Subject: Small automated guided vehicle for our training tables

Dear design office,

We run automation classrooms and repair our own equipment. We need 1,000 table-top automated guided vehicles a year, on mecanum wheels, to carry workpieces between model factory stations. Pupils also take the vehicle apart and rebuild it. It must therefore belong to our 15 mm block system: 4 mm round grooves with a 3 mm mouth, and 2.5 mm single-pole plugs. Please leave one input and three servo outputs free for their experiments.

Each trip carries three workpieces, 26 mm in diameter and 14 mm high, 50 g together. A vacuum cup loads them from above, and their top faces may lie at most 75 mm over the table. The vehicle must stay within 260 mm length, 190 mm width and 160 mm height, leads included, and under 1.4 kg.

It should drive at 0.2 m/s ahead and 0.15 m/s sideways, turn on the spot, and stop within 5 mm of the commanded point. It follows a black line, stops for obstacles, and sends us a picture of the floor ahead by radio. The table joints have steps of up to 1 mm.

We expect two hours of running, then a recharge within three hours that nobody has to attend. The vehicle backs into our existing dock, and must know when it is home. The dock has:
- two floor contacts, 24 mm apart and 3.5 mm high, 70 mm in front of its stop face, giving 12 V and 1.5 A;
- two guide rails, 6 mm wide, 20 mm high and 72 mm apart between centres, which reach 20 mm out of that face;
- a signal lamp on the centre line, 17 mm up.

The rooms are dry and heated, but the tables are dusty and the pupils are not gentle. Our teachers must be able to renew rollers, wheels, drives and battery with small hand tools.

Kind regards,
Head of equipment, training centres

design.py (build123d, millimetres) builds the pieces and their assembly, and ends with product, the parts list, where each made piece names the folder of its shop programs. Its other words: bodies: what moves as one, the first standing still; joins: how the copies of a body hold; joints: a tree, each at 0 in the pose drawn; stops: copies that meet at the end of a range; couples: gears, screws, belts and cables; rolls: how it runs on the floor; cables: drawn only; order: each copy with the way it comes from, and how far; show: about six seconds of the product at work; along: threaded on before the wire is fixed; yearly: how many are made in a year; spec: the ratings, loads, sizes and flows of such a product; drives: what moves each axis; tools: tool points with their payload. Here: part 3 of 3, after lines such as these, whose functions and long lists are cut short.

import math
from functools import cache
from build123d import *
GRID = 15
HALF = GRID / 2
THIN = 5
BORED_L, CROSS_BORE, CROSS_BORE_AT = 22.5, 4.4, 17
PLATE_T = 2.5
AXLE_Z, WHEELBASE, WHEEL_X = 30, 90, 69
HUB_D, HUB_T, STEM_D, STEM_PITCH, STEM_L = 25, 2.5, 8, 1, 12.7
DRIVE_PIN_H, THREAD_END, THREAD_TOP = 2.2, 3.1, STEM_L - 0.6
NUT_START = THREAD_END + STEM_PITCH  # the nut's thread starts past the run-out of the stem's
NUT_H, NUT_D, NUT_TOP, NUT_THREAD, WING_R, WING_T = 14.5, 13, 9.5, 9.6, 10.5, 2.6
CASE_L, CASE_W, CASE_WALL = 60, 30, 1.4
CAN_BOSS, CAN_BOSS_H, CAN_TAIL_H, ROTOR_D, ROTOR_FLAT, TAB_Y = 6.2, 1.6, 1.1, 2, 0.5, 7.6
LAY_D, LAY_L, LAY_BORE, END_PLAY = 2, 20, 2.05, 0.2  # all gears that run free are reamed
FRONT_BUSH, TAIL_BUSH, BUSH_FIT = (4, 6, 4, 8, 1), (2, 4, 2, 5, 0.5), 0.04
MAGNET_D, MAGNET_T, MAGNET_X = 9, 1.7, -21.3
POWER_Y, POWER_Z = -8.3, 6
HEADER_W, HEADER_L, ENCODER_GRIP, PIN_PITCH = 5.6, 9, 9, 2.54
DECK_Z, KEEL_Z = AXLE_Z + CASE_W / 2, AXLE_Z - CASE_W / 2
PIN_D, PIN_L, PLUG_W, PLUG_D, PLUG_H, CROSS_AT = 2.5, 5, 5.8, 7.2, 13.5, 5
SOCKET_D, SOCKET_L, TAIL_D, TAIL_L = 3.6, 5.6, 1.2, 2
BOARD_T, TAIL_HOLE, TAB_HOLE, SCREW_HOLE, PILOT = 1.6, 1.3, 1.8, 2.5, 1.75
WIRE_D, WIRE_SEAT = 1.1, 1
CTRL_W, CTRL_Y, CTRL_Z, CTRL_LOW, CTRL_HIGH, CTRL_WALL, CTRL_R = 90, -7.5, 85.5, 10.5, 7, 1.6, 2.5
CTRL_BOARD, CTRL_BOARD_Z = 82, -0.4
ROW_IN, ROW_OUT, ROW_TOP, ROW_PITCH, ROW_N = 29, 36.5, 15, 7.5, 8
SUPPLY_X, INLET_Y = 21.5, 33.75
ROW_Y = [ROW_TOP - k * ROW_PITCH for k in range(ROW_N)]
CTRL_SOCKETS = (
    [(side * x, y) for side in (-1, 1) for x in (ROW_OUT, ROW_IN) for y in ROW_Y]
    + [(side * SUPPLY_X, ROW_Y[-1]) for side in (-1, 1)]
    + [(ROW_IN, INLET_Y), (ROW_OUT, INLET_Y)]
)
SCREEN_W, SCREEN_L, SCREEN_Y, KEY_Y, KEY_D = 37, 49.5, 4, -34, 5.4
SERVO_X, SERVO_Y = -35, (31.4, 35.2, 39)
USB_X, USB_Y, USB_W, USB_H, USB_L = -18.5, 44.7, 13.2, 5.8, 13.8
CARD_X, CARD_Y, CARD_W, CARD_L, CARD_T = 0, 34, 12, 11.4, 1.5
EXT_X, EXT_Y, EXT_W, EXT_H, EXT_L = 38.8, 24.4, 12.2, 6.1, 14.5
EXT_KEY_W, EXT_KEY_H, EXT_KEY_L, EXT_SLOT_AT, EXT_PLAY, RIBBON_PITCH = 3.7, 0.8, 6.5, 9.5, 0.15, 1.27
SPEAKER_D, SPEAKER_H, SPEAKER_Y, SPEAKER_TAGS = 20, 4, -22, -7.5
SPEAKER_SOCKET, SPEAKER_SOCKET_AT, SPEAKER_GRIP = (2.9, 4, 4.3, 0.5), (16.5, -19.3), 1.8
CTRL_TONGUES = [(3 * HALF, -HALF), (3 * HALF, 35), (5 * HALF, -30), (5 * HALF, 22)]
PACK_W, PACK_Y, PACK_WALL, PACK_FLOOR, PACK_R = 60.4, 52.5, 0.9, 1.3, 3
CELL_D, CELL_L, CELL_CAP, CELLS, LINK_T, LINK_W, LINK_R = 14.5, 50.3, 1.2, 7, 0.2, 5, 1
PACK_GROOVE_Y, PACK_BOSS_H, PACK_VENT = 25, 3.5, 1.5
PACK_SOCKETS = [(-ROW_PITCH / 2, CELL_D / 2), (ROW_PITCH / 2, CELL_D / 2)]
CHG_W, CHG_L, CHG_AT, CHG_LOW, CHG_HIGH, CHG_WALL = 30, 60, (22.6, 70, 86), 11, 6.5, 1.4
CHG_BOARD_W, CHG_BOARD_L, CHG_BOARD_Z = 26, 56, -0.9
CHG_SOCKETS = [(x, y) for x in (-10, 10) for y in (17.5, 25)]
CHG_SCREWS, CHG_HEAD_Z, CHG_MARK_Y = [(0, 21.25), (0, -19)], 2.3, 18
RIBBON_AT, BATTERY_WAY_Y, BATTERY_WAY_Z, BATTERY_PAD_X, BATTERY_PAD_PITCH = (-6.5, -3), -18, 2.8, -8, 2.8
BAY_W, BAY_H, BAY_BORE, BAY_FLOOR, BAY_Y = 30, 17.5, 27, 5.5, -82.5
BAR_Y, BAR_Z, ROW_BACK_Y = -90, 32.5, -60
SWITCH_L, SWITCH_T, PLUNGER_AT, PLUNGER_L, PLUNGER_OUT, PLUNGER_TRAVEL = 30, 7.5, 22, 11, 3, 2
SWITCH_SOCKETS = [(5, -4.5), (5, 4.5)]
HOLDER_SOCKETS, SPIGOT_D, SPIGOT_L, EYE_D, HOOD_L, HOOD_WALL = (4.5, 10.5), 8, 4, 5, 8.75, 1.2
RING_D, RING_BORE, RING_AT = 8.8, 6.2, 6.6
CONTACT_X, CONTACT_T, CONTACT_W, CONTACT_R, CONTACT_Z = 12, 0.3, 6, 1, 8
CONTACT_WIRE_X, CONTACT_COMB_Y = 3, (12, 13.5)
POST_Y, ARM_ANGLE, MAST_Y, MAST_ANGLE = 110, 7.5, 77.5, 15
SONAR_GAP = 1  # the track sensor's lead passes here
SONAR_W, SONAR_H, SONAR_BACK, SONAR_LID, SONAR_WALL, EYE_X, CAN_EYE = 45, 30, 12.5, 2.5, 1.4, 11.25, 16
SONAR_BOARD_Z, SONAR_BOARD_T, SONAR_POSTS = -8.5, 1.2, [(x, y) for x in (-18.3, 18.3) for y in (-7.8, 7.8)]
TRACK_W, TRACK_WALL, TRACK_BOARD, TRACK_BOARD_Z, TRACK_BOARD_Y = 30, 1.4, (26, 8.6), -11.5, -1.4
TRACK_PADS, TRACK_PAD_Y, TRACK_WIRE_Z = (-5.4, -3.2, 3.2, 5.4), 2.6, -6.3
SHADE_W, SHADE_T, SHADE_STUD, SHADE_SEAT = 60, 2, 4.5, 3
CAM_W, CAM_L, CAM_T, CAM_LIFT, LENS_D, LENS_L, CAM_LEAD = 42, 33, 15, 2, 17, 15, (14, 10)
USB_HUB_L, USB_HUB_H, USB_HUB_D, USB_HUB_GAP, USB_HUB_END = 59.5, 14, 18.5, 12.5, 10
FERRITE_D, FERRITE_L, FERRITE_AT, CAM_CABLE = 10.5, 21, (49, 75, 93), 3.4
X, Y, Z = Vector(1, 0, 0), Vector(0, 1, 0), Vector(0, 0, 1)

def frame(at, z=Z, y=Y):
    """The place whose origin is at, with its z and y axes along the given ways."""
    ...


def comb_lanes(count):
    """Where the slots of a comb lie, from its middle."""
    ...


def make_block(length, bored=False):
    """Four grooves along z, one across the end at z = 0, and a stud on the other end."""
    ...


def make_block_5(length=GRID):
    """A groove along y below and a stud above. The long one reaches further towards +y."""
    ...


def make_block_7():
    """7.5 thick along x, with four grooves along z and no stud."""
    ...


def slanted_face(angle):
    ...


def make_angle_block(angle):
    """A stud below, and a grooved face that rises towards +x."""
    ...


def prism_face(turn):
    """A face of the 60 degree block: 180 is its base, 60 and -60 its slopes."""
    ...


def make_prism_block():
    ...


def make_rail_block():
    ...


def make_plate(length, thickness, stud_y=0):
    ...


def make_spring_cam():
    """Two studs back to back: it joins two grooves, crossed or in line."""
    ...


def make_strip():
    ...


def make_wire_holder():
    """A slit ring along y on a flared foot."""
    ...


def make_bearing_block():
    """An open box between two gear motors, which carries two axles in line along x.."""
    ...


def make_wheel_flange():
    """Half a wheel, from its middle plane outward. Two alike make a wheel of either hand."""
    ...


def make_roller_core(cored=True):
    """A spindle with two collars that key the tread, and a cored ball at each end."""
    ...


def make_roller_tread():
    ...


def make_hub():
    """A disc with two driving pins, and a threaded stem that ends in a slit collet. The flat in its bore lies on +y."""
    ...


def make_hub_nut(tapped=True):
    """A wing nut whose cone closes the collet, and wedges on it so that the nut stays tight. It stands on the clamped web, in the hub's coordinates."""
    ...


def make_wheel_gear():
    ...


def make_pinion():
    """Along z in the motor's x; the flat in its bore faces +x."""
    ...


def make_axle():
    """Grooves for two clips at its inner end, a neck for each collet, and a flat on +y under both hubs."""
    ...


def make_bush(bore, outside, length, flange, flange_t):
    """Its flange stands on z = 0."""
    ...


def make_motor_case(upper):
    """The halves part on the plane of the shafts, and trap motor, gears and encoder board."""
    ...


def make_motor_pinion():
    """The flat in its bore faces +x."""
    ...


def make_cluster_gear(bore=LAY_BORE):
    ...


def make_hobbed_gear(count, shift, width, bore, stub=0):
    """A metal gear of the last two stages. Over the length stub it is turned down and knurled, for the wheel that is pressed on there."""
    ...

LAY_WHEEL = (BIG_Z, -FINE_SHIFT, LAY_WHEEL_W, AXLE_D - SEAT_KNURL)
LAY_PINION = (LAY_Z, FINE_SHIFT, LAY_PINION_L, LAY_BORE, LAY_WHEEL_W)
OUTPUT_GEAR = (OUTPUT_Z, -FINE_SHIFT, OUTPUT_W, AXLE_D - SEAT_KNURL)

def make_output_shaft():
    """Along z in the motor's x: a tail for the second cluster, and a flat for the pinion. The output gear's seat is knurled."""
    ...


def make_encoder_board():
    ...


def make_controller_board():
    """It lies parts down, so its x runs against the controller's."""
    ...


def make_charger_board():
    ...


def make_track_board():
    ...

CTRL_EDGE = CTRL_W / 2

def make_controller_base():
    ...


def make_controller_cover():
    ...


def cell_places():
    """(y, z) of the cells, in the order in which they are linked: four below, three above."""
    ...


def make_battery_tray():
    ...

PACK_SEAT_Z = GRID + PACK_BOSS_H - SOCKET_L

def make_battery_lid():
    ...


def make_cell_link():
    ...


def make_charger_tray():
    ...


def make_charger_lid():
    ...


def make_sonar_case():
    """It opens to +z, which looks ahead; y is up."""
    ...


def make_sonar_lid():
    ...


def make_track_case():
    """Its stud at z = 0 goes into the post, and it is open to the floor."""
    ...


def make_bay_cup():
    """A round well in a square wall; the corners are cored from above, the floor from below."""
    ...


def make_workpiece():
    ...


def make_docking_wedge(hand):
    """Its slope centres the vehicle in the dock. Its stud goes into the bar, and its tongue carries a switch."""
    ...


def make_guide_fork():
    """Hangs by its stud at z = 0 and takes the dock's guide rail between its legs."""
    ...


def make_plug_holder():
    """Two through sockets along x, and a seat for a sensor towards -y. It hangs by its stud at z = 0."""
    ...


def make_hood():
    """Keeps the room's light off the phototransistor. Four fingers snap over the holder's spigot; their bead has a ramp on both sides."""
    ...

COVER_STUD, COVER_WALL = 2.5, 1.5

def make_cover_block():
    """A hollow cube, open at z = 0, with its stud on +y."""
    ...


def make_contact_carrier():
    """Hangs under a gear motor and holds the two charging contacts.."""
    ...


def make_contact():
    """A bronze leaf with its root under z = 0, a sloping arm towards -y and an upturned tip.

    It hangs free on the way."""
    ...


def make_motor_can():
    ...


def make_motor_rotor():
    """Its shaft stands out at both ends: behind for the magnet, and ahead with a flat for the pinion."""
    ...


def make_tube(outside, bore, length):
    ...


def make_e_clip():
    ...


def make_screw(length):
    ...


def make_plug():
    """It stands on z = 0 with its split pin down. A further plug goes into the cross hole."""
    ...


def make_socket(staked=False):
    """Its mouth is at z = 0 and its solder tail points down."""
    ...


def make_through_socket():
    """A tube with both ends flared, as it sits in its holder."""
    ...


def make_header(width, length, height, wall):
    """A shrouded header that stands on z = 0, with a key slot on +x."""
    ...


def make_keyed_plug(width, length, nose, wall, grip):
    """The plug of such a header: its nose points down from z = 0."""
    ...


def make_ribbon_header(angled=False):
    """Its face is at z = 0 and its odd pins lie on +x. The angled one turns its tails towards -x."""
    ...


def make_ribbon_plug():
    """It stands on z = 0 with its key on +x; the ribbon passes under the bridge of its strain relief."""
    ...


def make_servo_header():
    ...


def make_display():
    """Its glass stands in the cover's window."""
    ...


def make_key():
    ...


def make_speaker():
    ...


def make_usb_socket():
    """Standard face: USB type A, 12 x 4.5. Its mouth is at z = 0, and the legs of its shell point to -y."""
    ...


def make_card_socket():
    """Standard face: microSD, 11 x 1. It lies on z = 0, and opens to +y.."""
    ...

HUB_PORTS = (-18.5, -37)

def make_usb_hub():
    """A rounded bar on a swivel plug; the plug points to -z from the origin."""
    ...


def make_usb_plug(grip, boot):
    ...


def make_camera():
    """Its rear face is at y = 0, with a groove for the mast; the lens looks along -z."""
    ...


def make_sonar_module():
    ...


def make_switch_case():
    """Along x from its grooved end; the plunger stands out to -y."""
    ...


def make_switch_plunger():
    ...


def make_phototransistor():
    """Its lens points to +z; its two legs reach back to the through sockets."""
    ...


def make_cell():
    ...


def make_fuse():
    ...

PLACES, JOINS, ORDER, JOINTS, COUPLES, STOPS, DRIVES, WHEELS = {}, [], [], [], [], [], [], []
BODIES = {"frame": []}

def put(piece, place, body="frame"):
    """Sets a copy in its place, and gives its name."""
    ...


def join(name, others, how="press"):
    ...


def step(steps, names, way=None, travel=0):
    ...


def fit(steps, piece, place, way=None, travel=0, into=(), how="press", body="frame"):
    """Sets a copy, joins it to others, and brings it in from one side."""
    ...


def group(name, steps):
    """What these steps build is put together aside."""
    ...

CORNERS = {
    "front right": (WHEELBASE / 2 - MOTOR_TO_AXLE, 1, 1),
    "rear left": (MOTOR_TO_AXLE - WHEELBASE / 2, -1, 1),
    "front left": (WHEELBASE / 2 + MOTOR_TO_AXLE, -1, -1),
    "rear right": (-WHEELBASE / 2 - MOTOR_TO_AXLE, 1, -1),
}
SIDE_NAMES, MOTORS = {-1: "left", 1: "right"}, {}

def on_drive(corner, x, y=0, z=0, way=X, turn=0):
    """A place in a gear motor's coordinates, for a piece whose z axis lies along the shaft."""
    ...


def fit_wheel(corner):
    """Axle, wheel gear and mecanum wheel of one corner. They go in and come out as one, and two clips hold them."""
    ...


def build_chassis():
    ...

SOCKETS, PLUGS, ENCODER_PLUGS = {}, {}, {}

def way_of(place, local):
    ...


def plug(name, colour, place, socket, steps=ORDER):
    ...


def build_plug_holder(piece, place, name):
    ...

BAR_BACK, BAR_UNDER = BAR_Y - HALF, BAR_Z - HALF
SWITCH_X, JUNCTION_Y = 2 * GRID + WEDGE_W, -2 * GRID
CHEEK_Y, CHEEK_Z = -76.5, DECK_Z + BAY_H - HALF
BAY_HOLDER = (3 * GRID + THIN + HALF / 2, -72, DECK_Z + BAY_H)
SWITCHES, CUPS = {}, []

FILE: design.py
def build_rear():
    deck, row_z = MOTORS["rear right"]["upper"], DECK_Z + HALF
    holder, steps = build_plug_holder("Junction block", frame((0, JUNCTION_Y, DECK_Z), -Z, -Y), "junction")
    step(ORDER, [group("junction", steps)], X, 42)
    join(holder, [MOTORS["rear left"]["upper"]])

    # the row of blocks ahead of the bays
    ends, middle = {}, []
    for side in (-1, 1):
        last = fit(ORDER, "Bored block", frame((side * 2 * GRID, ROW_BACK_Y, row_z), X * -side, Z), Z, 10)
        fit(ORDER, "Strip", Pos(side * 3 * HALF, ROW_BACK_Y, DECK_Z), X * side, 18, [deck, last])
        middle.append(fit(ORDER, "Block 7.5 black", Pos(side * HALF / 2, ROW_BACK_Y, row_z), Z, 17, [last]))
        for k in (1, 2, 3):
            last = fit(ORDER, "Block 5", frame((side * (2 * GRID + k * THIN), ROW_BACK_Y, row_z), X * -side, Z if k == 3 else Y), Z if k == 1 else Y, 17, [last])
        ends[side] = fit(ORDER, "Spring cam", frame((side * 3 * GRID, ROW_BACK_Y, CHEEK_Z), X), Z, 10, [last])
    fit(ORDER, "Strip", frame((0, ROW_BACK_Y, row_z), X, Y), Z, 17, middle)

    # bays and the rail under them
    CUPS.append(fit(ORDER, "Bay cup", Pos(0, BAY_Y, DECK_Z), X, 65, [deck]))
    rails = {side * GRID: fit(ORDER, "Rail block", Pos(side * GRID, BAR_Y, DECK_Z - THIN), X * side, 34, CUPS[:1]) for side in (-1, 1)}
    for side in (-1, 1):
        CUPS.append(fit(ORDER, "Bay cup", Pos(side * BAY_W, BAY_Y, DECK_Z), X * side, 34, [deck, rails[side * GRID]]))
        rails[side * 3 * GRID] = fit(ORDER, "Rail block", Pos(side * 3 * GRID, BAR_Y, DECK_Z - THIN), X * side, 20, CUPS[-1:])
        fit(ORDER, "Plate", frame((side * GRID, BAR_BACK, DECK_Z - THIN / 2), -Y, Z), X * side, 62, [rails[side * GRID]])
        cheek = fit(ORDER, "Block 5 long", frame((side * 3 * GRID, CHEEK_Y, CHEEK_Z), X * side), -Y, 14, [ends[side]])
        block = fit(ORDER, "Block 7.5", frame((side * BAY_HOLDER[0], CHEEK_Y, CHEEK_Z), Y, Z), -Y, 14, [cheek])
        fit(ORDER, "Wire holder", Pos(side * BAY_HOLDER[0], *BAY_HOLDER[1:]), Y, 10, [block])

    # docking bar
    steps, bar = [], []
    for x, piece in ((2 * GRID, "Block 15"), (0, "Block 30"), (-2 * GRID, "Block 30"), (-3 * GRID, "Block 15")):
        bar.append(fit(steps, piece, frame((x, BAR_Y, BAR_Z), X, Y), Y if bar else None, 17, bar[-1:]))
    step(ORDER, [group("docking bar", steps)], X, 108)
    for block, x in zip(bar, (3 * GRID, GRID, -GRID, -3 * GRID)):
        join(block, [rails[x]])
    holder, steps = build_plug_holder("Sensor holder", Pos(0, BAR_Y, BAR_UNDER), "light")
    eye = frame((0, BAR_Y - HALF / 2, BAR_UNDER - HALF), -Y, Z)
    fit(steps, "Phototransistor", eye, -Y, 12, SOCKETS["light"], "solder")
    fit(steps, "Hood", eye, -Y, 10, [holder], "snap")
    for colour, z, socket in zip(("red", "green"), HOLDER_SOCKETS, SOCKETS["light"]):
        plug(("light", colour), colour, frame((-HALF, BAR_Y, BAR_UNDER - z), -X), socket, steps)
    step(ORDER, [group("light sensor", steps)], X, 70)
    join(holder, bar[1:3])
    fit(ORDER, "Cover block", frame((GRID, BAR_Y + COVER_STUD, BAR_UNDER - HALF), -Y, Z), X, 40, bar[1:2])
    cams = [fit(ORDER, "Spring cam", Pos(side * 3.5 * HALF, BAR_Y, BAR_UNDER), X * side, 24, [block]) for side, block in ((1, bar[1]), (-1, bar[2]))]
    fit(ORDER, "Block 7.5", frame((3.5 * HALF, BAR_Y, BAR_UNDER - HALF), Y, Z), -Y, 17, cams[:1])
    for side, block in ((1, bar[0]), (-1, bar[3])):
        hand = SIDE_NAMES[side]
        fit(ORDER, "Guide fork", Pos(side * 5 * HALF, BAR_Y, BAR_UNDER) * Rot(0, 0, 90 - 90 * side), X * side, 17, [block])
        wedge = fit(ORDER, f"Docking wedge {hand}", Pos(side * 2 * GRID, BAR_BACK, BAR_Z), X * side, 20, [block])
        place, body = Pos(side * SWITCH_X, BAR_BACK, BAR_Z) * Rot(0, 90 - 90 * side, 0), f"{hand} plunger"
        SWITCHES[side], plunger = put("Switch case", place), put("Switch plunger", place, body)
        step(ORDER, [SWITCHES[side], plunger], -Y, 17)
        join(SWITCHES[side], [wedge])
        JOINTS.append({"name": body, "type": "slide", "on": "frame", "moves": body, "at": list((place * Pos(PLUNGER_AT, -HALF, 0)).position),
                       "axis": [0, 1, 0], "range": [0, PLUNGER_TRAVEL], "holds_by": "load"})  # the dock presses it, and the switch's own spring returns it
        STOPS.extend({"joint": body, "at": at, "between": [plunger, SWITCHES[side]]} for at in (0, PLUNGER_TRAVEL))


ARM_Z, BEAM_Z = DECK_Z + HALF, DECK_Z + GRID + THIN + HALF
FLIP = Rot(0, 180, 0)


def arm_place(side):
    """On the slanted face of an arm's angle block: z along the arm, x ahead, y upright."""
    return frame((side * (HALF + THIN), POST_Y, ARM_Z), X * side, Z * side) * slanted_face(ARM_ANGLE)


def sonar_place(side):
    return arm_place(side) * frame((HALF - SONAR_LID, -side * (HALF + SONAR_H / 2), SONAR_GAP + SONAR_W / 2), X, Y * side)


MAST_FOOT = frame((0, MAST_Y, BEAM_Z + HALF + THIN), Z, X)
MAST = MAST_FOOT * slanted_face(MAST_ANGLE)
CAMERA = MAST * Pos(0, 0, THIN + GRID) * prism_face(-60) * frame((CAM_LIFT, 0, 0), X, Z)


def build_front(battery):
    z, post_back = AXLE_Z + HALF, POST_Y - HALF
    last = fit(ORDER, "Block 5", frame((0, post_back - GRID, z), -Y, X), X, 42, [MOTORS["front left"]["upper"]])
    last = fit(ORDER, "Block 15", frame((0, post_back, z), -Y, X), X, 17, [last])
    last = fit(ORDER, "Spring cam", frame((0, post_back, z), Y, X), X, 12, [last])
    post = fit(ORDER, "Block 30", Pos(0, POST_Y, AXLE_Z), Z, 18, [last])

    steps, board = [], frame((0, POST_Y + TRACK_BOARD_Y, AXLE_Z + TRACK_BOARD_Z + BOARD_T), -Z)
    foot = fit(steps, "Track sensor case", Pos(0, POST_Y, AXLE_Z))
    fit(steps, "Track sensor board", board, -Z, 8)
    fit(steps, "Screw 9.5", board * Pos(0, 0, BOARD_T), -Z, 15)
    step(ORDER, [group("track sensor", steps)], Y, 17)
    join(foot, [post])

    # two more lines of studs, side by side in the motor's lower groove, carry the post's foot and keep the nose from twisting
    rail = fit(ORDER, "Rail block", frame((0, post_back - GRID - THIN, AXLE_Z - HALF), Y, Z), X, 48, [MOTORS["front left"]["lower"]])
    for side in (-1, 1):
        fit(ORDER, "Block 15", frame((side * HALF, post_back, AXLE_Z - HALF), -Y, X), X * side, 17, [rail, foot])

    for side in (-1, 1):
        cam = fit(ORDER, "Spring cam", frame((side * HALF, POST_Y, z), X, Z), Z, 30, [post])
        fit(ORDER, "Block 7.5", Pos(side * 1.5 * HALF, POST_Y, z), Z, 34, [cam])
        last = fit(ORDER, "Block 5", frame((side * (HALF + THIN), POST_Y, ARM_Z), X * -side, Z), Z, 17, [post])
        arm = arm_place(side)
        last = fit(ORDER, "Angle block 7.5", arm * slanted_face(ARM_ANGLE).inverse(), Z, 17, [last])
        last = fit(ORDER, "Block 15", arm * Pos(0, 0, GRID) * FLIP, Z, 17, [last])
        cam = fit(ORDER, "Spring cam", arm * frame((0, -side * HALF, HALF + SONAR_GAP), Y, Z), way_of(arm, Z), 12, [last])
        last = fit(ORDER, "Block 5", arm * Pos(0, 0, GRID + THIN) * FLIP, Z, 17, [last])
        last = fit(ORDER, "Spring cam", arm * Pos(0, 0, GRID + THIN), Z, 12, [last])
        fit(ORDER, "Block 7.5", arm * frame((0, 0, GRID + THIN + HALF / 2), X, -Y), way_of(arm, X), 17, [last])
        steps, place, ahead = [], sonar_place(side), way_of(arm, X)
        lid = fit(steps, "Ultrasonic lid", place)
        fit(steps, "Ultrasonic module", place, -ahead, 8)
        case = fit(steps, "Ultrasonic case", place, -ahead, 14, [lid], "weld")
        step(ORDER, [group(f"{SIDE_NAMES[side]} ultrasonic sensor", steps)], ahead, 17)
        join(case, [cam])
    fit(ORDER, "Shade plate", frame((0, POST_Y + HALF, KEEL_Z + SHADE_SEAT - SHADE_STUD), Y, Z), -Z, 9, [foot])

    last = fit(ORDER, "Block 5 black", Pos(0, POST_Y, DECK_Z + GRID), Y, 17, [post])
    last = fit(ORDER, "Block 30", frame((0, POST_Y + HALF, BEAM_Z), -Y, Z), Y, 36, [last])
    last = fit(ORDER, "Rail block", frame((0, MAST_Y + HALF, BEAM_Z + HALF), Z, -X), Y, 50, [last])
    fit(ORDER, "Block 5", frame((0, MAST_Y, BEAM_Z + HALF), -Z, X), -X, 40, [last, battery])  # the mast stands on the battery too
    last = fit(ORDER, "Angle block 15", MAST_FOOT, Y, 34, [last])
    last = fit(ORDER, "Block 5", MAST * Pos(0, 0, THIN) * FLIP, -X, 17, [last])
    last = fit(ORDER, "Block 15", MAST * Pos(0, 0, THIN + GRID) * FLIP, -X, 17, [last])
    return fit(ORDER, "Angle block 60", MAST * Pos(0, 0, THIN + GRID), -X, 17, [last])


PACK = Pos(0, PACK_Y, DECK_Z + GRID)
CTRL = Pos(0, CTRL_Y, CTRL_Z)
CHARGER = Pos(CHG_AT)
FACE_Z = CTRL_Z + CTRL_HIGH - 0.2
FLANK_Y, FLANK_Z = (CTRL_Y + HALF, CTRL_Y - HALF), CTRL_Z - 5.5
USB_PLACE = CTRL * frame((USB_X, USB_Y, CTRL_BOARD_Z - USB_H / 2), Y, -Z)
EXT_PLACES = {side: CTRL * frame((side * EXT_X, EXT_Y, CTRL_BOARD_Z - PIN_PITCH), X * side, Y * side) for side in (-1, 1)}
RIBBON_HEADER = CHARGER * Pos(*RIBBON_AT, CHG_BOARD_Z + BOARD_T + PIN_PITCH)
SPEAKER_HEADER = CTRL * frame((*SPEAKER_SOCKET_AT, CTRL_BOARD_Z - SPEAKER_SOCKET[0] / 2), -Y, X)
SPEAKER_PLUG = SPEAKER_HEADER * Pos(0, 0, SPEAKER_SOCKET[2])
CAMERA_GRIP, CAMERA_BOOT = 19, 6
HUB_SOCKETS = [USB_PLACE * Pos(x, 0, USB_HUB_GAP + USB_HUB_D) for x in HUB_PORTS]


def build_battery():
    """A welded pack, which is charged in place. To change it, the front right axle is unclipped and the leads on that flank are unplugged; it then slides out to the right."""
    pack, spots = [], [Vector(0, y, z) for y, z in cell_places()]
    cells = []
    for k, spot in enumerate(spots):
        way = X * (-1) ** k
        cells.append(fit(pack, "Cell", PACK * frame(spot - way * CELL_L / 2, way, Z), Y if k else None, 20))
    for k, (a, b) in enumerate(zip(spots, spots[1:])):
        way = X * (-1) ** k
        fit(pack, "Cell link", PACK * Location(Plane(origin=(a + b) / 2 + way * CELL_L / 2, x_dir=b - a, z_dir=way)), way, 5, cells[k:k + 2], "weld")
    fit(pack, "Fuse", PACK * frame(spots[-1] + X * CELL_L / 2, X, -Y), X, 5, cells[-1:], "weld")
    steps = []
    tray = fit(steps, "Battery tray", PACK)
    step(steps, [group("cells", pack)], Z, 20)
    top = []
    lid = fit(top, "Battery lid", PACK)
    SOCKETS["battery"] = [fit(top, "Battery socket", PACK * Pos(x, y, GRID + PACK_BOSS_H), Z, 10, [lid], "stake") for x, y in PACK_SOCKETS]
    step(steps, [group("battery lid", top)], Z, 20)
    join(lid, [tray], "weld")
    step(ORDER, [group("battery", steps)], X, 65)
    join(tray, [MOTORS[corner]["upper"] for corner in ("front right", "front left")])
    return lid


def build_controller(battery):
    card, top = [], CTRL_BOARD_Z + BOARD_T
    board = fit(card, "Controller board", CTRL * Pos(0, 0, top) * FLIP)
    SOCKETS["usb"] = fit(card, "USB socket", USB_PLACE, -Z, 4, [board], "solder")
    SOCKETS["ext"] = [fit(card, "Ribbon header angled", place, -Z, 4, [board], "solder") for place in EXT_PLACES.values()]
    speaker = fit(card, "Speaker socket", SPEAKER_HEADER, -Z, 4, [board], "solder")
    fit(card, "Card socket", CTRL * Pos(CARD_X, CARD_Y, CTRL_BOARD_Z) * FLIP, -Z, 4, [board], "solder")
    fit(card, "Power key", CTRL * Pos(0, KEY_Y, top), Z, 4, [board], "solder")
    for y in SERVO_Y:
        fit(card, "Servo header", CTRL * Pos(SERVO_X, y, top), Z, 4, [board], "solder")
    SOCKETS["controller"] = {at: put("Socket", Pos(at[0], CTRL_Y + at[1], FACE_Z)) for at in CTRL_SOCKETS}
    step(card, SOCKETS["controller"].values(), Z, 4)
    join(board, SOCKETS["controller"].values(), "solder")
    lower = []
    base = fit(lower, "Controller base", CTRL)
    fit(lower, "Speaker", CTRL * Pos(0, SPEAKER_Y, CTRL_WALL - CTRL_LOW), Z, 12, [base], "glue")
    steps = []
    cover = fit(steps, "Controller cover", CTRL)
    display = fit(steps, "Display", CTRL * Pos(0, SCREEN_Y, CTRL_HIGH - CTRL_WALL), -Z, 10, [cover], "glue")
    step(steps, [group("controller board", card)], -Z, 18)
    join(board, [display], "solder")  # through a flexible tail
    fit(steps, "Speaker plug", SPEAKER_PLUG, -Y, 4, [speaker])  # on the speaker's leads, which reach it while the case lies open
    step(steps, [group("controller base", lower)], -Z, 14)
    join(base, [cover], "snap")
    step(ORDER, [group("controller", steps)], -X, 80)
    join(base, [battery])
    for side in (-1, 1):  # each column goes in from its own side, and meets one tongue only
        fit(ORDER, "Block 30 red", frame((side * 3 * HALF, CTRL_Y - HALF, CTRL_Z - CTRL_LOW), -Z, X), X * side, 32, [MOTORS["rear left"]["upper"], base])
        for x, y in CTRL_TONGUES[2:]:
            fit(ORDER, "Block 7.5", frame((side * x, CTRL_Y + y, CTRL_Z - CTRL_LOW - HALF / 2), X, Y), X * side, 17, [base])
        for y in FLANK_Y:
            fit(ORDER, "Wire holder", frame((side * CTRL_EDGE, y, FLANK_Z), X * side, Z), -Z, 10, [base])


def build_charger(battery):
    card, steps = [], []
    board = fit(card, "Charger board", CHARGER * Pos(0, 0, CHG_BOARD_Z))
    SOCKETS["ribbon"] = fit(card, "Ribbon header", RIBBON_HEADER, Z, 4, [board], "solder")
    SOCKETS["charger"] = [fit(card, "Socket", CHARGER * Pos(x, y, CHG_BOARD_Z + BOARD_T + SOCKET_L), Z, 4, [board], "solder") for x, y in CHG_SOCKETS]
    tray = fit(steps, "Charger tray", CHARGER)
    step(steps, [group("charger board", card)], Z, 6)
    fit(steps, "Charger lid", CHARGER, Z, 12)
    for x, y in CHG_SCREWS:
        fit(steps, "Screw 9.5", CHARGER * Pos(x, y, CHG_HEAD_Z), Z, 16)
    step(ORDER, [group("charger", steps)], X, 28)
    join(tray, [battery])


def plug_in():
    for corner, motor in MOTORS.items():
        side = CORNERS[corner][1]
        for colour, z, socket in zip(("green", "red"), (-POWER_Z * side, POWER_Z * side), motor["sockets"]):
            plug((corner, colour), colour, on_drive(corner, -CASE_L / 2, POWER_Y, z, -X, 90), socket)
        ENCODER_PLUGS[corner] = on_drive(corner, -CASE_L / 2, way=-X)
        fit(ORDER, "Encoder plug", ENCODER_PLUGS[corner], X * -side, 7, [motor["header"]])
    for colour, z, junction in zip(("red", "green"), HOLDER_SOCKETS, SOCKETS["junction"]):
        for side in (-1, 1):
            plug(("junction", side, colour), colour, frame((side * HALF, JUNCTION_Y, DECK_Z + z), X * side), junction)
    for side, switch in SWITCHES.items():
        for colour, (x, y) in zip(("red", "green"), SWITCH_SOCKETS):
            plug(("switch", side, colour), colour, frame((side * (SWITCH_X + x), BAR_BACK + y, BAR_Z - SWITCH_T / 2), -Z), switch)
    for colour, (x, y), socket in zip(("green", "red"), PACK_SOCKETS, SOCKETS["battery"]):
        plug(("battery", colour), colour, PACK * Pos(x, y, GRID + PACK_BOSS_H), socket)
    for k, ((x, y), socket) in enumerate(zip(CHG_SOCKETS, SOCKETS["charger"])):
        plug(("dock" if x > 0 else "supply", ("green", "red")[k % 2]), ("green", "red")[k % 2], CHARGER * Pos(x, y, CHG_HIGH), socket)

    def on_face(name, colour, x, y, turn=0):
        return plug(name, colour, Pos(x, CTRL_Y + y, FACE_Z) * Rot(0, 0, turn), SOCKETS["controller"][x, y])

    for k, y in enumerate(ROW_Y):
        if k != 3:  # the fourth input is free
            on_face((f"I{k + 1}", "red"), "red", -ROW_OUT, y)
        if k not in (3, 4):
            on_face((f"I{k + 1}", "green"), "green", -ROW_IN, y)
        name, colours = (f"M{k + 1}", ("red", "green")) if k < 4 else (f"C{k - 3}", ("green", "red"))
        for colour, x in zip(colours, (ROW_IN, ROW_OUT)):
            on_face((name, colour), colour, x, y)
    for colour, x in (("red", ROW_IN), ("green", ROW_OUT)):
        on_face(("inlet", colour), colour, x, INLET_Y)
    for side, count in ((-1, 3), (1, 4)):  # the 9 V plugs of the sensors and of the encoders ride on each other
        last = on_face(("9 V", side, 0), "red", side * SUPPLY_X, ROW_Y[-1], 90)
        for k in range(1, count):
            last = plug(("9 V", side, k), "red", PLUGS["9 V", side, k - 1] * frame((PLUG_W / 2, 0, CROSS_AT), X, -Y), last)

    hub = fit(ORDER, "USB hub", USB_PLACE, Y, 12, [SOCKETS["usb"]])
    fit(ORDER, "Camera plug", HUB_SOCKETS[0], Y, 11, [hub])
    fit(ORDER, "Radio stick", HUB_SOCKETS[1], Y, 11, [hub])
    fit(ORDER, "Ribbon plug", EXT_PLACES[-1], -X, 9, SOCKETS["ext"][:1])
    fit(ORDER, "Ribbon plug", RIBBON_HEADER, Z, 9, [SOCKETS["ribbon"]])
    fit(ORDER, "Ferrite sleeve", Pos(FERRITE_AT), Z, 10)  # it comes on the camera's lead, as the camera's plug does


build_chassis()
build_rear()
BATTERY = build_battery()
build_controller(BATTERY)
MAST_HEAD = build_front(BATTERY)
build_charger(BATTERY)
plug_in()
fit(ORDER, "Camera", CAMERA, way_of(CAMERA, Z), 17, [MAST_HEAD])
for corner in CORNERS:
    fit_wheel(corner)
for colour, x, cup in zip(("blue", "red", "white"), (0, -BAY_W, BAY_W), CUPS):
    fit(ORDER, f"Workpiece {colour}", Pos(x, BAY_Y, DECK_Z + BAY_FLOOR), Z, 16, [cup], "rests")


# ---------------------------------------------------------------- harness

WIRE_PITCH, WIDEST_BEND, RIBBON_WIRE = 1.2, 18, 0.9
COLOURS = {"red": "#e04a3a", "green": "#4fd23c", "black": "#202020", "blue": "#3a55d0", "yellow": "#e8d030", "grey": "#c8c8cc"}
CABLES = []


def cable(colour, corners, d=WIRE_D):
    """It follows a polygon, and takes each corner in as wide an arc as the sides leave room for."""
    corners = [Vector(corner) for corner in corners]
    sides = [b - a for a, b in zip(corners, corners[1:])]
    turns = [0, *(math.tan(math.radians(a.get_angle(b)) / 2) for a, b in zip(sides, sides[1:])), 0]
    radii = [side.length / (a + b + 1e-9) for side, a, b in zip(sides, turns, turns[1:])]
    cuts = [0, *(turn * min(a, b, WIDEST_BEND * d) for turn, a, b in zip(turns[1:], radii, radii[1:])), 0]
    through = []
    for k, side in enumerate(sides):
        way = side.normalized()
        spots = [corners[k] + way * cuts[k], corners[k + 1] - way * cuts[k + 1]]
        if (spots[1] - spots[0]).length < 1:
            spots = spots[-1:] if side is sides[-1] else spots[:1]
        through += [["frame", [round(c, 2) for c in spot], [round(c, 3) for c in way]] for spot in spots]
    CABLES.append({"d": d, "finish": COLOURS[colour] + " plastic", "through": through})


def beside(path, shift):
    """The polygon that runs parallel to a path."""
    points = [Vector(point) for point in path]
    ways = [(b - a).normalized() for a, b in zip(points, points[1:])]
    shift = Vector(shift)
    shift = (shift - ways[0] * shift.dot(ways[0])).normalized() * shift.length if shift.length else shift
    moved = [points[0] + shift]
    for point, before, after in zip(points[1:], ways, ways[1:]):
        mitre = (before + after).normalized()
        moved.append(point + shift - before * (shift.dot(mitre) / before.dot(mitre)))
        shift -= mitre * (2 * shift.dot(mitre))
    return moved + [points[-1] + shift]


def lead(cores, path, across=X):
    """Cores (colour, first corners, last corners) that lie side by side along a path, and fan out at its ends."""
    for k, (colour, head, tail) in enumerate(cores):
        cable(colour, head + beside(path, across * ((k - (len(cores) - 1) / 2) * WIRE_PITCH)) + tail[::-1])


def on(place, *points):
    return [(place * Pos(point)).position for point in points]


def out_of(name, reach=6):
    """From the clamp in a plug straight out."""
    return on(PLUGS[name], (0, 0, PLUG_H - WIRE_SEAT), (0, 0, PLUG_H + reach))


def arch(name, holder_y):
    """From a plug on the controller up and over its edge. The further in it stands, the higher it goes."""
    start = out_of(name)[0]
    inward = ROW_OUT - abs(start.X)
    top = max(FACE_Z + PLUG_H + 6 + 0.4 * inward, start.Z + 6)
    lying = out_of(name, 5 if start.Z > FACE_Z + 10 else 14) if abs(way_of(PLUGS[name], Z).Z) < 0.5 else [start]
    foot = lying[-1]
    return lying + [Vector(foot.X, foot.Y, top), Vector(math.copysign(CTRL_EDGE + 3 + 0.25 * inward, foot.X), foot.Y + 0.3 * (holder_y - foot.Y), top - 2)]


def flank(side, holder, slot, low, out=0):
    """Down through a wire holder on the controller's flank."""
    x, y = side * (CTRL_EDGE + RING_AT + out), FLANK_Y[holder] + slot * WIRE_PITCH
    return [(x, y, CTRL_Z + 9), (x, y, low)]


def bay_ring(side, across, up, start=-61, end=-83):
    """Rearward through a wire holder beside the bays."""
    return [(side * BAY_HOLDER[0] + across, y, BAY_HOLDER[2] + RING_AT + up) for y in (start, end)]

def wire_motors():
    power = {
        "front left": flank(1, 0, 1.5, 63) + [(44, 24, 58), (44, 70, 58), (49, 78, 48)],
        "front right": flank(1, 0, 0.5, 55) + [(-50, 4, 55), (-51, 8, 44)],
        "rear left": flank(1, 0, -0.5, 58) + [(51, -8, 45)],
        "rear right": flank(1, 0, -1.5, 60) + [(-39, -3, 60), (-39, -44, 62)] + bay_ring(-1, -1.3, 0.6) + [(-61.5, -80, 58), (-59, -80.2, 43)],
    }
    encoder = {
        "front left": flank(1, 1, 1.5, 61) + [(40, 12, 54), (40, 62, 54), (47, 68, 45)],
        "front right": flank(1, 1, 0.5, 51) + [(38, -1, 51), (-30, 11, 51), (-48, 18, 50)],
        "rear left": flank(1, 1, -0.5, 56) + [(48, -19, 44)],
        "rear right": flank(1, 1, -1.5, 64) + [(38, -3.5, 64), (-42, -3, 65), (-42, -44, 64)] + bay_ring(-1, -0.1, -0.7, end=-87) + [(-63, -85, 57), (-58, -80, 44), (-50, -80, 31)],
    }
    for k, corner in enumerate(power):
        lead([(colour, arch((f"M{k + 1}", colour), FLANK_Y[0]), out_of((corner, colour))) for colour in ("green", "red")], power[corner])
        pins = [on(ENCODER_PLUGS[corner], (0, y, ENCODER_GRIP), (0, y, ENCODER_GRIP + 7)) for y in (-PIN_PITCH, 0, PIN_PITCH)]
        plugs = (f"C{k + 1}", "red"), (f"C{k + 1}", "green"), ("9 V", 1, (1, 3, 2, 0)[k])
        lead([(colour, arch(name, FLANK_Y[1]), pin) for colour, name, pin in zip(("black", "green", "red"), plugs, pins)], encoder[corner])


def wire_sensors():
    docking = {
        ("switch", -1): flank(-1, 0, 0, 67) + [(-45, -14, 64), (-46, -46, 66)] + bay_ring(-1, 1, 1.3, end=-90) + [(-67, -88, 48), (-64, -85, 22), (-59, -86, 9)],
        ("switch", 1): flank(-1, 0, 1, 64) + [(-40, 2, 62), (40, 2, 68), (42, -22, 63), (43, -46, 66)] + bay_ring(1, 0, 0.8, end=-88) + [(67, -87, 50), (64, -85, 22), (59, -86, 9)],
        ("light",): flank(-1, 0, -1, 69) + [(-47, -12, 67), (-48, -46, 68)] + bay_ring(-1, 1.3, -0.6, end=-86) + [(-61, -91, 60), (-66, -84, 42), (-62, -80, 22), (-52, -80, 7), (-28, -84, 6)],
    }
    for k, (name, path) in enumerate(docking.items()):
        lead([(colour, arch((f"I{k + 1}", colour), FLANK_Y[0]), out_of((*name, colour), 5.5)) for colour in ("green", "red")], path)

    plugs = {"red": ("9 V", -1, 1), "green": ("I6", "green"), "yellow": ("I6", "red"), "blue": ("I5", "red")}
    board, rise = Pos(0, POST_Y + TRACK_BOARD_Y, AXLE_Z + TRACK_BOARD_Z + BOARD_T), TRACK_WIRE_Z - TRACK_BOARD_Z - BOARD_T
    tails = [on(board, (pad, TRACK_PAD_Y, 0), (x, 3.6, rise), (x, 15, rise)) for pad, x in zip(TRACK_PADS, comb_lanes(4))]
    gap = -GRID - SONAR_GAP
    path = flank(-1, 1, 0, 57, -0.7) + [(-CTRL_EDGE - RING_AT + 0.7, -5, 57), (-35, 10, 57), (-35, 72, 57), (-35, 84, 38), (-35, 94, 38), (gap, 94, 38), (gap, POST_Y + 7, 38), (gap + 1, POST_Y + 16, 34)]
    lead([(colour, arch(name, FLANK_Y[1]), tail) for (colour, name), tail in zip(plugs.items(), tails)], path, Y)

    ranging = {
        -1: ("I7", 2, flank(-1, 1, 0, 62, 0.7) + [(-42, 4, 62), (-39, 84, 63)]),
        1: ("I8", 0, [(-51, -45, 96), (-50, -45, 68), (-35, -34, 57), (-35, 6, 57), (-20, 14, 62), (35, 14, 62), (35, 84, 62)]),
    }
    for side, (name, supply, path) in ranging.items():
        plugs = ("9 V", -1, supply), (name, "green"), (name, "red")
        tails = [on(sonar_place(side), (x, 8, SONAR_BOARD_Z), (x, 10.5, 2), (x, 17, 6), (x * 0.6, 36, 8), (x * 0.6, 35, -12)) for x in comb_lanes(3)]
        lead([(colour, arch(plug_name, path[0][1]), tail) for colour, plug_name, tail in zip(("red", "green", "black"), plugs, tails)], path, Y)


def wire_supply():
    pair, root, under = ("green", "red"), CORNERS["rear left"][0] + HALF - 3.5, CONTACT_Z - CONTACT_T - WIRE_D / 2
    for colour, side, lane in zip(pair, (-1, 1), (0, WIRE_PITCH)):
        plug_z, x = out_of(("junction", -1, colour))[0].Z, side * CONTACT_WIRE_X
        comb = [(x, CORNERS["rear left"][0] + y, under) for y in (CONTACT_COMB_Y[1] + 1, CONTACT_COMB_Y[0] - 1)]
        cable(colour, out_of(("junction", -1, colour), 11 + lane) + [(-33 - lane, lane, plug_z - 2), (x, lane, plug_z - 2), (x, lane, under), *comb, (x, root, under), (side * (CONTACT_X - 1.8), root, under)])
    lead([(colour, out_of(("dock", colour), 6), out_of(("junction", 1, colour), 12)) for colour in pair], [(43, 78, 110), (42, 68, 90), (40, 60, 66), (37, 40, 58), (35, -16, 56)], Y)
    lead([(colour, out_of(("supply", colour), 5), out_of(("inlet", colour), 5)) for colour in pair], [(12, 79, 111), (11, 58, 97), (9, 44, 96), (20, 34, 109)], -X)
    for colour, side, lane in zip(pair, (-1, 1), (45, 47)):
        start, top = out_of(("battery", colour), 5)
        slot = CHARGER * Pos(-CHG_W / 2, BATTERY_WAY_Y + side * BATTERY_PAD_PITCH / 2, 0)
        inside = on(slot, (start.X / 4 - 7, 0, BATTERY_WAY_Z), (3.6, 0, BATTERY_WAY_Z), (BATTERY_PAD_X + CHG_W / 2, 0, CHG_BOARD_Z + BOARD_T))
        cable(colour, [start, top, (start.X - 3, lane, top.Z), *inside])

    # inside the battery and the controller
    (first_y, low), valley, end = cell_places()[0], PACK_SEAT_Z - TAIL_L + 0.2, PACK_W / 2 - PACK_WALL - 0.9
    for colour, side, (x, y), tab_z in zip(("black", "red"), (-1, 1), PACK_SOCKETS, (low, low + 7)):
        tab = (side * (CELL_L / 2 + 0.65), -side * first_y, tab_z)
        cable(colour, on(PACK, (x + side * TAIL_D / 2, y, valley), (side * end, y, valley), (side * (end - 0.6), y, 3), tab))
    for colour, lane in (("black", -0.5), ("red", 0.5)):  # 60 mm of lead lie in a loop
        x, tag = SPEAKER_SOCKET_AT[0] + lane, (SPEAKER_TAGS, SPEAKER_Y + lane, CTRL_WALL - CTRL_LOW + 2.5)
        loop = [(x, -29, CTRL_BOARD_Z - SPEAKER_SOCKET[0] / 2), (x, -36 - lane, -5), (-16 - lane, -36 - lane, -5), (-16 - lane, tag[1], -5), tag]
        cable(colour, on(SPEAKER_PLUG, (0, lane, SPEAKER_GRIP)) + on(CTRL, *loop), 0.7)


def wire_data():
    """The ribbon runs from pin 1 to pin 1."""
    start, end = on(RIBBON_HEADER, (EXT_H / 2 - 0.5, 0, EXT_SLOT_AT - 1)) + on(EXT_PLACES[-1], (0.5 - EXT_H / 2, 0, EXT_SLOT_AT - 1))
    under = CTRL_Z - CTRL_LOW + 0.7
    path = [(start, Y), (start - X * 14.5, Y - X * 0.4), ((3, 45, 97), Y * 0.7 - X * 0.7), ((1, 43.5, under), Y), ((-42, 43.5, under), Y), ((-63, 32, under), Y * 0.5 - X),
            ((-62, end.Y, under), -X - Y), ((end.X, end.Y, under), -Y), (end, -Y)]
    for k, colour in enumerate(("red", *["grey"] * 5)):
        cable(colour, [Vector(corner) + across * (k - 2.5) * RIBBON_PITCH for corner, across in path], RIBBON_WIRE)

    ferrite, plug_end = Vector(FERRITE_AT), HUB_SOCKETS[0] * Pos(0, 0, CAMERA_GRIP + CAMERA_BOOT)
    cable("black", on(CAMERA, (*CAM_LEAD, CAM_T / 2 - 2), (CAM_LEAD[0] + 2, CAM_LEAD[1], CAM_T / 2 + 11)) + [ferrite + Z * 43, ferrite - Z * 26, (40, 92, 55), (-50, 88, 55), (-55, 107, 68)]
          + on(plug_end, (0, 0, 14), (0, 0, 0)), CAM_CABLE)


wire_motors()
wire_sensors()
wire_supply()
wire_data()


def copies(piece, shape):
    return [place * shape for place in PLACES[piece]]


if __name__ == "__main__":
    assembly = Compound(children=[
        *copies("Block 30", make_block(2 * GRID)),  # Block 30
        *copies("Block 30 red", make_block(2 * GRID)),  # Block 30 red
        *copies("Block 15", make_block(GRID)),  # Block 15
        *copies("Block 15 red", make_block(GRID)),  # Block 15 red
        *copies("Bored block", make_block(BORED_L, True)),  # Bored block
        *copies("Block 5", make_block_5()),  # Block 5
        *copies("Block 5 black", make_block_5()),  # Block 5 black
        *copies("Block 5 long", make_block_5(2 * GRID)),  # Block 5 long
        *copies("Block 7.5", make_block_7()),  # Block 7.5
        *copies("Block 7.5 black", make_block_7()),  # Block 7.5 black
        *copies("Angle block 7.5", make_angle_block(ARM_ANGLE)),  # Angle block 7.5
        *copies("Angle block 15", make_angle_block(MAST_ANGLE)),  # Angle block 15
        *copies("Angle block 60", make_prism_block()),  # Angle block 60
        *copies("Rail block", make_rail_block()),  # Rail block
        *copies("Plate", make_plate(2 * GRID, PLATE_T)),  # Plate
        *copies("Shade plate", make_plate(SHADE_W, SHADE_T, SHADE_STUD)),  # Shade plate
        *copies("Spring cam", make_spring_cam()),  # Spring cam
        *copies("Strip", make_strip()),  # Strip
        *copies("Wire holder", make_wire_holder()),  # Wire holder
        *copies("Bearing block", make_bearing_block()),  # Bearing block
        *copies("Wheel flange", make_wheel_flange()),  # Wheel flange
        *copies("Roller core", make_roller_core()),  # Roller core
        *copies("Roller tread", make_roller_tread()),  # Roller tread
        *copies("Hub", make_hub()),  # Hub
        *copies("Hub nut", make_hub_nut()),  # Hub nut
        *copies("Wheel gear", make_wheel_gear()),  # Wheel gear
        *copies("Pinion", make_pinion()),  # Pinion
        *copies("Axle", make_axle()),  # Axle
        *copies("Axle clip", make_e_clip()),  # Axle clip
        *copies("Motor case lower", make_motor_case(False)),  # Motor case lower
        *copies("Motor case upper", make_motor_case(True)),  # Motor case upper
        *copies("Motor can", make_motor_can()),  # Motor can
        *copies("Motor rotor", make_motor_rotor()),  # Motor rotor
        *copies("Motor pinion", make_motor_pinion()),  # Motor pinion
        *copies("Cluster gear", make_cluster_gear()),  # Cluster gear
        *copies("Lay wheel", make_hobbed_gear(*LAY_WHEEL)),  # Lay wheel
        *copies("Lay pinion", make_hobbed_gear(*LAY_PINION)),  # Lay pinion
        *copies("Output gear", make_hobbed_gear(*OUTPUT_GEAR)),  # Output gear
        *copies("Output shaft", make_output_shaft()),  # Output shaft
        *copies("Front bush", make_bush(*FRONT_BUSH)),  # Front bush
        *copies("Tail bush", make_bush(*TAIL_BUSH)),  # Tail bush
        *copies("Lay pin", make_tube(LAY_D, 0, LAY_L)),  # Lay pin
        *copies("Encoder magnet", make_tube(MAGNET_D, ROTOR_D + 0.04, MAGNET_T)),  # Encoder magnet
        *copies("Encoder board", make_encoder_board()),  # Encoder board
        *copies("Encoder header", make_header(HEADER_W, HEADER_L, SOCKET_L, 0.8)),  # Encoder header
        *copies("Encoder plug", make_keyed_plug(HEADER_W, HEADER_L, 4.2, 0.8, ENCODER_GRIP)),  # Encoder plug
        *copies("Socket", make_socket()),  # Socket
        *copies("Battery socket", make_socket(staked=True)),  # Battery socket
        *copies("Through socket", make_through_socket()),  # Through socket
        *copies("Plug red", make_plug()),  # Plug red
        *copies("Plug green", make_plug()),  # Plug green
        *copies("Controller base", make_controller_base()),  # Controller base
        *copies("Controller cover", make_controller_cover()),  # Controller cover
        *copies("Controller board", make_controller_board()),  # Controller board
        *copies("Display", make_display()),  # Display
        *copies("Power key", make_key()),  # Power key
        *copies("Servo header", make_servo_header()),  # Servo header
        *copies("USB socket", make_usb_socket()),  # USB socket
        *copies("Card socket", make_card_socket()),  # Card socket
        *copies("Ribbon header", make_ribbon_header()),  # Ribbon header
        *copies("Ribbon header angled", make_ribbon_header(angled=True)),  # Ribbon header angled
        *copies("Ribbon plug", make_ribbon_plug()),  # Ribbon plug
        *copies("Speaker", make_speaker()),  # Speaker
        *copies("Speaker socket", make_header(*SPEAKER_SOCKET)),  # Speaker socket
        *copies("Speaker plug", make_keyed_plug(*SPEAKER_SOCKET[:2], 2.9, SPEAKER_SOCKET[3], SPEAKER_GRIP)),  # Speaker plug
        *copies("Battery tray", make_battery_tray()),  # Battery tray
        *copies("Battery lid", make_battery_lid()),  # Battery lid
        *copies("Cell", make_cell()),  # Cell
        *copies("Cell link", make_cell_link()),  # Cell link
        *copies("Fuse", make_fuse()),  # Fuse
        *copies("Charger tray", make_charger_tray()),  # Charger tray
        *copies("Charger lid", make_charger_lid()),  # Charger lid
        *copies("Charger board", make_charger_board()),  # Charger board
        *copies("Contact carrier", make_contact_carrier()),  # Contact carrier
        *copies("Charging contact", make_contact()),  # Charging contact
        *copies("Screw 6.5", make_screw(6.5)),  # Screw 6.5
        *copies("Screw 9.5", make_screw(9.5)),  # Screw 9.5
        *copies("Junction block", make_plug_holder()),  # Junction block
        *copies("Sensor holder", make_plug_holder()),  # Sensor holder
        *copies("Phototransistor", make_phototransistor()),  # Phototransistor
        *copies("Hood", make_hood()),  # Hood
        *copies("Cover block", make_cover_block()),  # Cover block
        *copies("Guide fork", make_guide_fork()),  # Guide fork
        *copies("Docking wedge left", make_docking_wedge(-1)),  # Docking wedge left
        *copies("Docking wedge right", make_docking_wedge(1)),  # Docking wedge right
        *copies("Switch case", make_switch_case()),  # Switch case
        *copies("Switch plunger", make_switch_plunger()),  # Switch plunger
        *copies("Bay cup", make_bay_cup()),  # Bay cup
        *copies("Workpiece red", make_workpiece()),  # Workpiece red
        *copies("Workpiece blue", make_workpiece()),  # Workpiece blue
        *copies("Workpiece white", make_workpiece()),  # Workpiece white
        *copies("Ultrasonic case", make_sonar_case()),  # Ultrasonic case
        *copies("Ultrasonic lid", make_sonar_lid()),  # Ultrasonic lid
        *copies("Ultrasonic module", make_sonar_module()),  # Ultrasonic module
        *copies("Track sensor case", make_track_case()),  # Track sensor case
        *copies("Track sensor board", make_track_board()),  # Track sensor board
        *copies("Camera", make_camera()),  # Camera
        *copies("Camera plug", make_usb_plug(CAMERA_GRIP, CAMERA_BOOT)),  # Camera plug
        *copies("Ferrite sleeve", make_tube(FERRITE_D, CAM_CABLE, FERRITE_L)),  # Ferrite sleeve
        *copies("USB hub", make_usb_hub()),  # USB hub
        *copies("Radio stick", make_usb_plug(6, 0)),  # Radio stick
    ])

RED, BLACK, WHITE = "#d8352a plastic", "black plastic", "white plastic"
MOTOR = "brushed DC motor 260, 9 V, 1.8 W, 3700 rpm"
WORKPIECE = "tagged workpiece 26 x 14 of the training factory"
SWITCH = "mini switch with 2.5 mm sockets, 24 V 1 A"


def made(folder, material, finish, **more):
    return {"folder": folder, "material": material, "finish": finish, **more}


def bought(name, material, finish, grams, **more):
    return {"bought": name, "material": material, "finish": finish, "grams": grams, **more}


def stem_thread(male, start, end):
    return {"male": male, "d": STEM_D, "pitch": STEM_PITCH, "from": [0, 0, start], "to": [0, 0, end]}


product = {
    "name": "Mecanum-wheel automated guided vehicle",
    "yearly": 1000,
    "pieces": {
        "Block 30": made("block_30", "PA6", BLACK),
        "Block 30 red": made("block_30", "PA6", RED),
        "Block 15": made("block_15", "PA6", BLACK),
        "Block 15 red": made("block_15", "PA6", RED),
        "Bored block": made("bored_block", "PA6", BLACK),
        "Block 5": made("block_5", "acetal (POM)", RED),
        "Block 5 black": made("block_5", "acetal (POM)", BLACK),
        "Block 5 long": made("block_5_long", "acetal (POM)", RED),
        "Block 7.5": made("block_7", "acetal (POM)", RED),
        "Block 7.5 black": made("block_7", "acetal (POM)", BLACK),
        "Angle block 7.5": made("angle_block_7", "acetal (POM)", RED),
        "Angle block 15": made("angle_block_15", "acetal (POM)", RED),
        "Angle block 60": made("angle_block_60", "acetal (POM)", RED),
        "Rail block": made("rail_block", "PA6", RED),
        "Plate": made("plate", "ABS", RED),
        "Shade plate": made("shade_plate", "ABS", BLACK),
        "Spring cam": made("spring_cam", "acetal (POM)", RED),
        "Strip": made("strip", "acetal (POM)", RED),
        "Wire holder": made("wire_holder", "acetal (POM)", RED),
        "Bearing block": made("bearing_block", "PA6", BLACK),
        "Wheel flange": made("wheel_flange", "PA6", "#22c24e plastic"),
        "Roller core": made("roller_core", "acetal (POM)", BLACK),
        "Roller tread": made("roller_tread", "TPE", "black rubber"),
        "Hub": made("hub", "PA6", RED, threads=[stem_thread(True, THREAD_END, THREAD_TOP)]),
        "Hub nut": made("hub_nut", "PA6", RED, threads=[stem_thread(False, NUT_START, NUT_START + NUT_THREAD)]),
        "Wheel gear": made("wheel_gear", "PA6", BLACK),
        "Pinion": made("pinion", "acetal (POM)", BLACK),
        "Axle": made("axle", "stainless steel 303", "steel"),
        "Axle clip": {"bought": "DIN6799 3.2"},
        "Motor case lower": made("motor_case_lower", "ABS", RED, set=True),
        "Motor case upper": made("motor_case_upper", "ABS", RED),
        "Motor can": bought(MOTOR, "steel", "zinc steel", 24),
        "Motor rotor": bought(MOTOR, "steel", "steel", 12),
        "Motor pinion": made("motor_pinion", "acetal (POM)", WHITE),
        "Cluster gear": made("cluster_gear", "acetal (POM)", WHITE),
        "Lay wheel": made("lay_wheel", "brass C360", "brass"),
        "Lay pinion": made("lay_pinion", "phosphor bronze", "bronze"),
        "Output gear": made("output_gear", "steel C45", "steel"),
        "Output shaft": made("output_shaft", "alloy steel 42CrMo4", "blackened steel"),
        "Front bush": bought("flanged sintered bronze bush 4 x 6 x 4", "sintered bronze", "bronze", 0.55),
        "Tail bush": bought("flanged sintered bronze bush 2 x 4 x 2", "sintered bronze", "bronze", 0.15),
        "Lay pin": bought("hardened dowel pin 2 m6 x 20, steel, ISO 8734", "steel", "steel", 0.5),
        "Encoder magnet": bought("encoder magnet disc 9 x 1.7, 6 poles, plastic-bonded ferrite", "ferrite", "dark grey", 0.4),
        "Encoder board": made("encoder_board", "FR4", "green"),
        "Encoder header": bought("shrouded header, 3 poles, 2.54 mm, 1 A", "PA6", BLACK, 0.3),
        "Encoder plug": bought("keyed plug, 3 poles, 2.54 mm, 1 A", "PA6", "#2a6fd6 plastic", 0.6),
        "Socket": bought("socket for 2.5 mm plugs with solder tail, 3 A", "brass", "brass", 0.3),
        "Battery socket": bought("socket for 2.5 mm plugs with solder tail, 3 A", "brass", "brass", 0.3, set=True),
        "Through socket": bought("through socket for 2.5 mm plugs, 15 long, 3 A", "brass", "brass", 0.7, set=True),
        "Plug red": bought("single-pole plug 2.5 mm with cross hole, 3 A", "brass", RED, 1.1),
        "Plug green": bought("single-pole plug 2.5 mm with cross hole, 3 A", "brass", "#3a9a35 plastic", 1.1),
        "Controller base": made("controller_base", "ABS", BLACK),
        "Controller cover": made("controller_cover", "ABS", BLACK),
        "Controller board": made("controller_board", "FR4", "green"),
        "Display": bought("touch display 2.4 inch, 240 x 320, SPI, 3.3 V 0.3 W", "glass", "#59647a plastic", 16),
        "Power key": bought("lit tactile switch with round cap, 12 V 50 mA", "PC", "#6fa4ff plastic", 0.4),
        "Servo header": bought("servo pin strip, 3 poles, surface mount, 1 A", "brass", BLACK, 0.2),
        "USB socket": bought("USB-A socket, right angle, 1.5 A", "steel", "steel", 1.8),
        "Card socket": bought("microSD card socket, push-pull, 3.3 V", "steel", "steel", 0.4),
        "Ribbon header": bought("pin header 2x3, 2.54 mm, straight, 1 A", "PBT-GF30", BLACK, 0.4),
        "Ribbon header angled": bought("pin header 2x3, 2.54 mm, right angle, 1 A", "PBT-GF30", BLACK, 0.5),
        "Ribbon plug": bought("keyed ribbon plug 2x3 with strain relief, 1 A", "PBT-GF30", BLACK, 1),
        "Speaker": bought("film loudspeaker 20 mm, 32 ohm 0.25 W", "steel", "zinc steel", 2.5),
        "Speaker socket": bought("shrouded header JST SH, 2 poles, side entry, 1 A", "PA6", WHITE, 0.1),
        "Speaker plug": bought("keyed plug JST SH, 2 poles, 1 A", "PA6", WHITE, 0.1),
        "Battery tray": made("battery_tray", "ABS", RED),
        "Battery lid": made("battery_lid", "ABS", RED, set=True),
        "Cell": bought("NiMH battery cell AA, 1.2 V 2.1 Ah", "steel", "#3f7d4a plastic", 28),
        "Cell link": made("cell_link", "nickel silver", "nickel silver"),
        "Fuse": bought("resettable strap fuse, 15 V 3 A, opens at 72 C", "nickel", "nickel", 0.2),
        "Charger tray": made("charger_tray", "ABS", "dark grey plastic"),
        "Charger lid": made("charger_lid", "PC", "clear"),
        "Charger board": made("charger_board", "FR4", "green"),
        "Contact carrier": made("contact_carrier", "ABS", BLACK),
        "Charging contact": made("charging_contact", "phosphor bronze", "nickel", flexible=True),
        "Screw 6.5": {"bought": "TAPPING 2.2x6.5"},
        "Screw 9.5": {"bought": "TAPPING 2.2x9.5"},
        "Junction block": made("plug_holder", "PA6", BLACK),
        "Sensor holder": made("plug_holder", "PA6", "#e8c020 plastic"),
        "Phototransistor": bought("phototransistor 5 mm, 30 V 20 mA", "epoxy", "clear", 0.3),
        "Hood": made("hood", "PA6", BLACK),
        "Cover block": made("cover_block", "ABS", BLACK),
        "Guide fork": made("guide_fork", "PA6", BLACK),
        "Docking wedge left": made("docking_wedge_left", "acetal (POM)", RED),
        "Docking wedge right": made("docking_wedge_right", "acetal (POM)", RED),
        "Switch case": bought(SWITCH, "ABS", BLACK, 3.5),
        "Switch plunger": bought(SWITCH, "ABS", RED, 0.3),
        "Bay cup": made("bay_cup", "ABS", BLACK),
        "Workpiece red": bought(WORKPIECE, "ABS", RED, 3, prop=True),
        "Workpiece blue": bought(WORKPIECE, "ABS", "#2f62e0 plastic", 3, prop=True),
        "Workpiece white": bought(WORKPIECE, "ABS", WHITE, 3, prop=True),
        "Ultrasonic case": made("ultrasonic_case", "ABS", BLACK, set=True),
        "Ultrasonic lid": made("ultrasonic_lid", "ABS", BLACK),
        "Ultrasonic module": bought("ultrasonic ranging sensor module, 40 kHz, 9 V 15 mA", "aluminium", "aluminium", 9),
        "Track sensor case": made("track_sensor_case", "ABS", BLACK),
        "Track sensor board": made("track_sensor_board", "FR4", "green"),
        "Camera": bought("USB camera, 1 megapixel, 5 V 0.2 A", "ABS", "dark grey plastic", 26),
        "Camera plug": bought("USB-A plug, moulded on the camera's lead", "PVC", BLACK, 6),
        "Ferrite sleeve": bought("ferrite sleeve, moulded on the camera's lead", "ferrite", BLACK, 7),
        "USB hub": bought("USB hub with swivel plug, 5 V 0.5 A", "ABS", BLACK, 18),
        "Radio stick": bought("USB wireless stick, 5 V 0.1 A", "ABS", BLACK, 2),
    },
    "bodies": BODIES,
    # "press" also stands for a stud that slides tight in its groove, and for a sprung plug in its socket
    # "weld" is a spot weld on the cells, and ultrasonic on the cases: one half is moulded with a ridge on its rim, and drawn with it melted down
    "joins": JOINS,
    "joints": JOINTS,
    "couples": COUPLES,
    "stops": STOPS,
    "drives": DRIVES,
    "rolls": {"along": [0, 1, 0], "wheels": WHEELS},  # with wheels opposed it also runs sideways and turns on the spot
    "tools": [{"on": CUPS[0], "at": [0, BAY_Y, DECK_Z + BAY_FLOOR], "payload_kg": 0.05}],
    # Rails; the leads from the dock and the pack have cores of 0.25 mm2
    #   dock     12 V, 1.5 A   floor contacts -> junction block -> charger's dock plugs: 0.9 A into the pack, the rest to the running controller
    #   pack     8.4 V, 3 A    seven NiMH cells and a strap fuse -> charger board -> its supply plugs -> controller's inlet. At most 2.3 A + 0.6 A flow
    #   9 V out  8.4 V, 0.5 A  the two 9 V sockets, behind the controller's main switch: encoders and sensors
    #   5 V      2 A           step-down converter on the controller board: USB hub, camera, radio stick, servo pins
    #   3.3 V    0.8 A         step-down converter behind it: Linux module, processor, display, speaker
    # Loads and inputs
    #   M1 to M4  front left, front right, rear left, rear right motor: one bridge each, 1 A at stall, 1.16 A for a pair; red and green pair
    #   C1 to C4  their encoders: black signal, green ground, red 9 V. The bridges brake by shorting, or into the pack; there is no other brake
    #   I1, I2    left and right docking switch: red and green pair
    #   I5, I6    track sensor: blue and yellow signals, green ground, red 9 V
    #   I7, I8    left and right ultrasonic sensor, started in turn: black signal, green ground, red 9 V
    #   EXT       six-way ribbon, by which the charger reports "docked" and "charging"; USB to the hub, and on to the camera through its ferrite
    #   The vehicle has no stop button: at the on/off key the processor drops the main switch, and with it the bridges
    #   A watchdog chip on the controller board switches off the bridges by itself when the processor's pulse stays away for 0.2 s
    "cables": CABLES,
    "order": ORDER,
    "show": [
        {"light": True, "seconds": 0.3},
        {"move": {"roll": 190}, "seconds": 2},
        {"move": {"roll": -60}, "seconds": 2.2},
        {"move": {"left plunger": PLUNGER_TRAVEL, "right plunger": PLUNGER_TRAVEL}, "seconds": 0.4},
        {"move": {"left plunger": 0, "right plunger": 0}, "seconds": 0.3},
        {"move": {"roll": 0}, "seconds": 0.8},
    ],
    "spec": {"grams": 1150, "volts": 8.4, "watts": 7, "run_hours": 2},
}
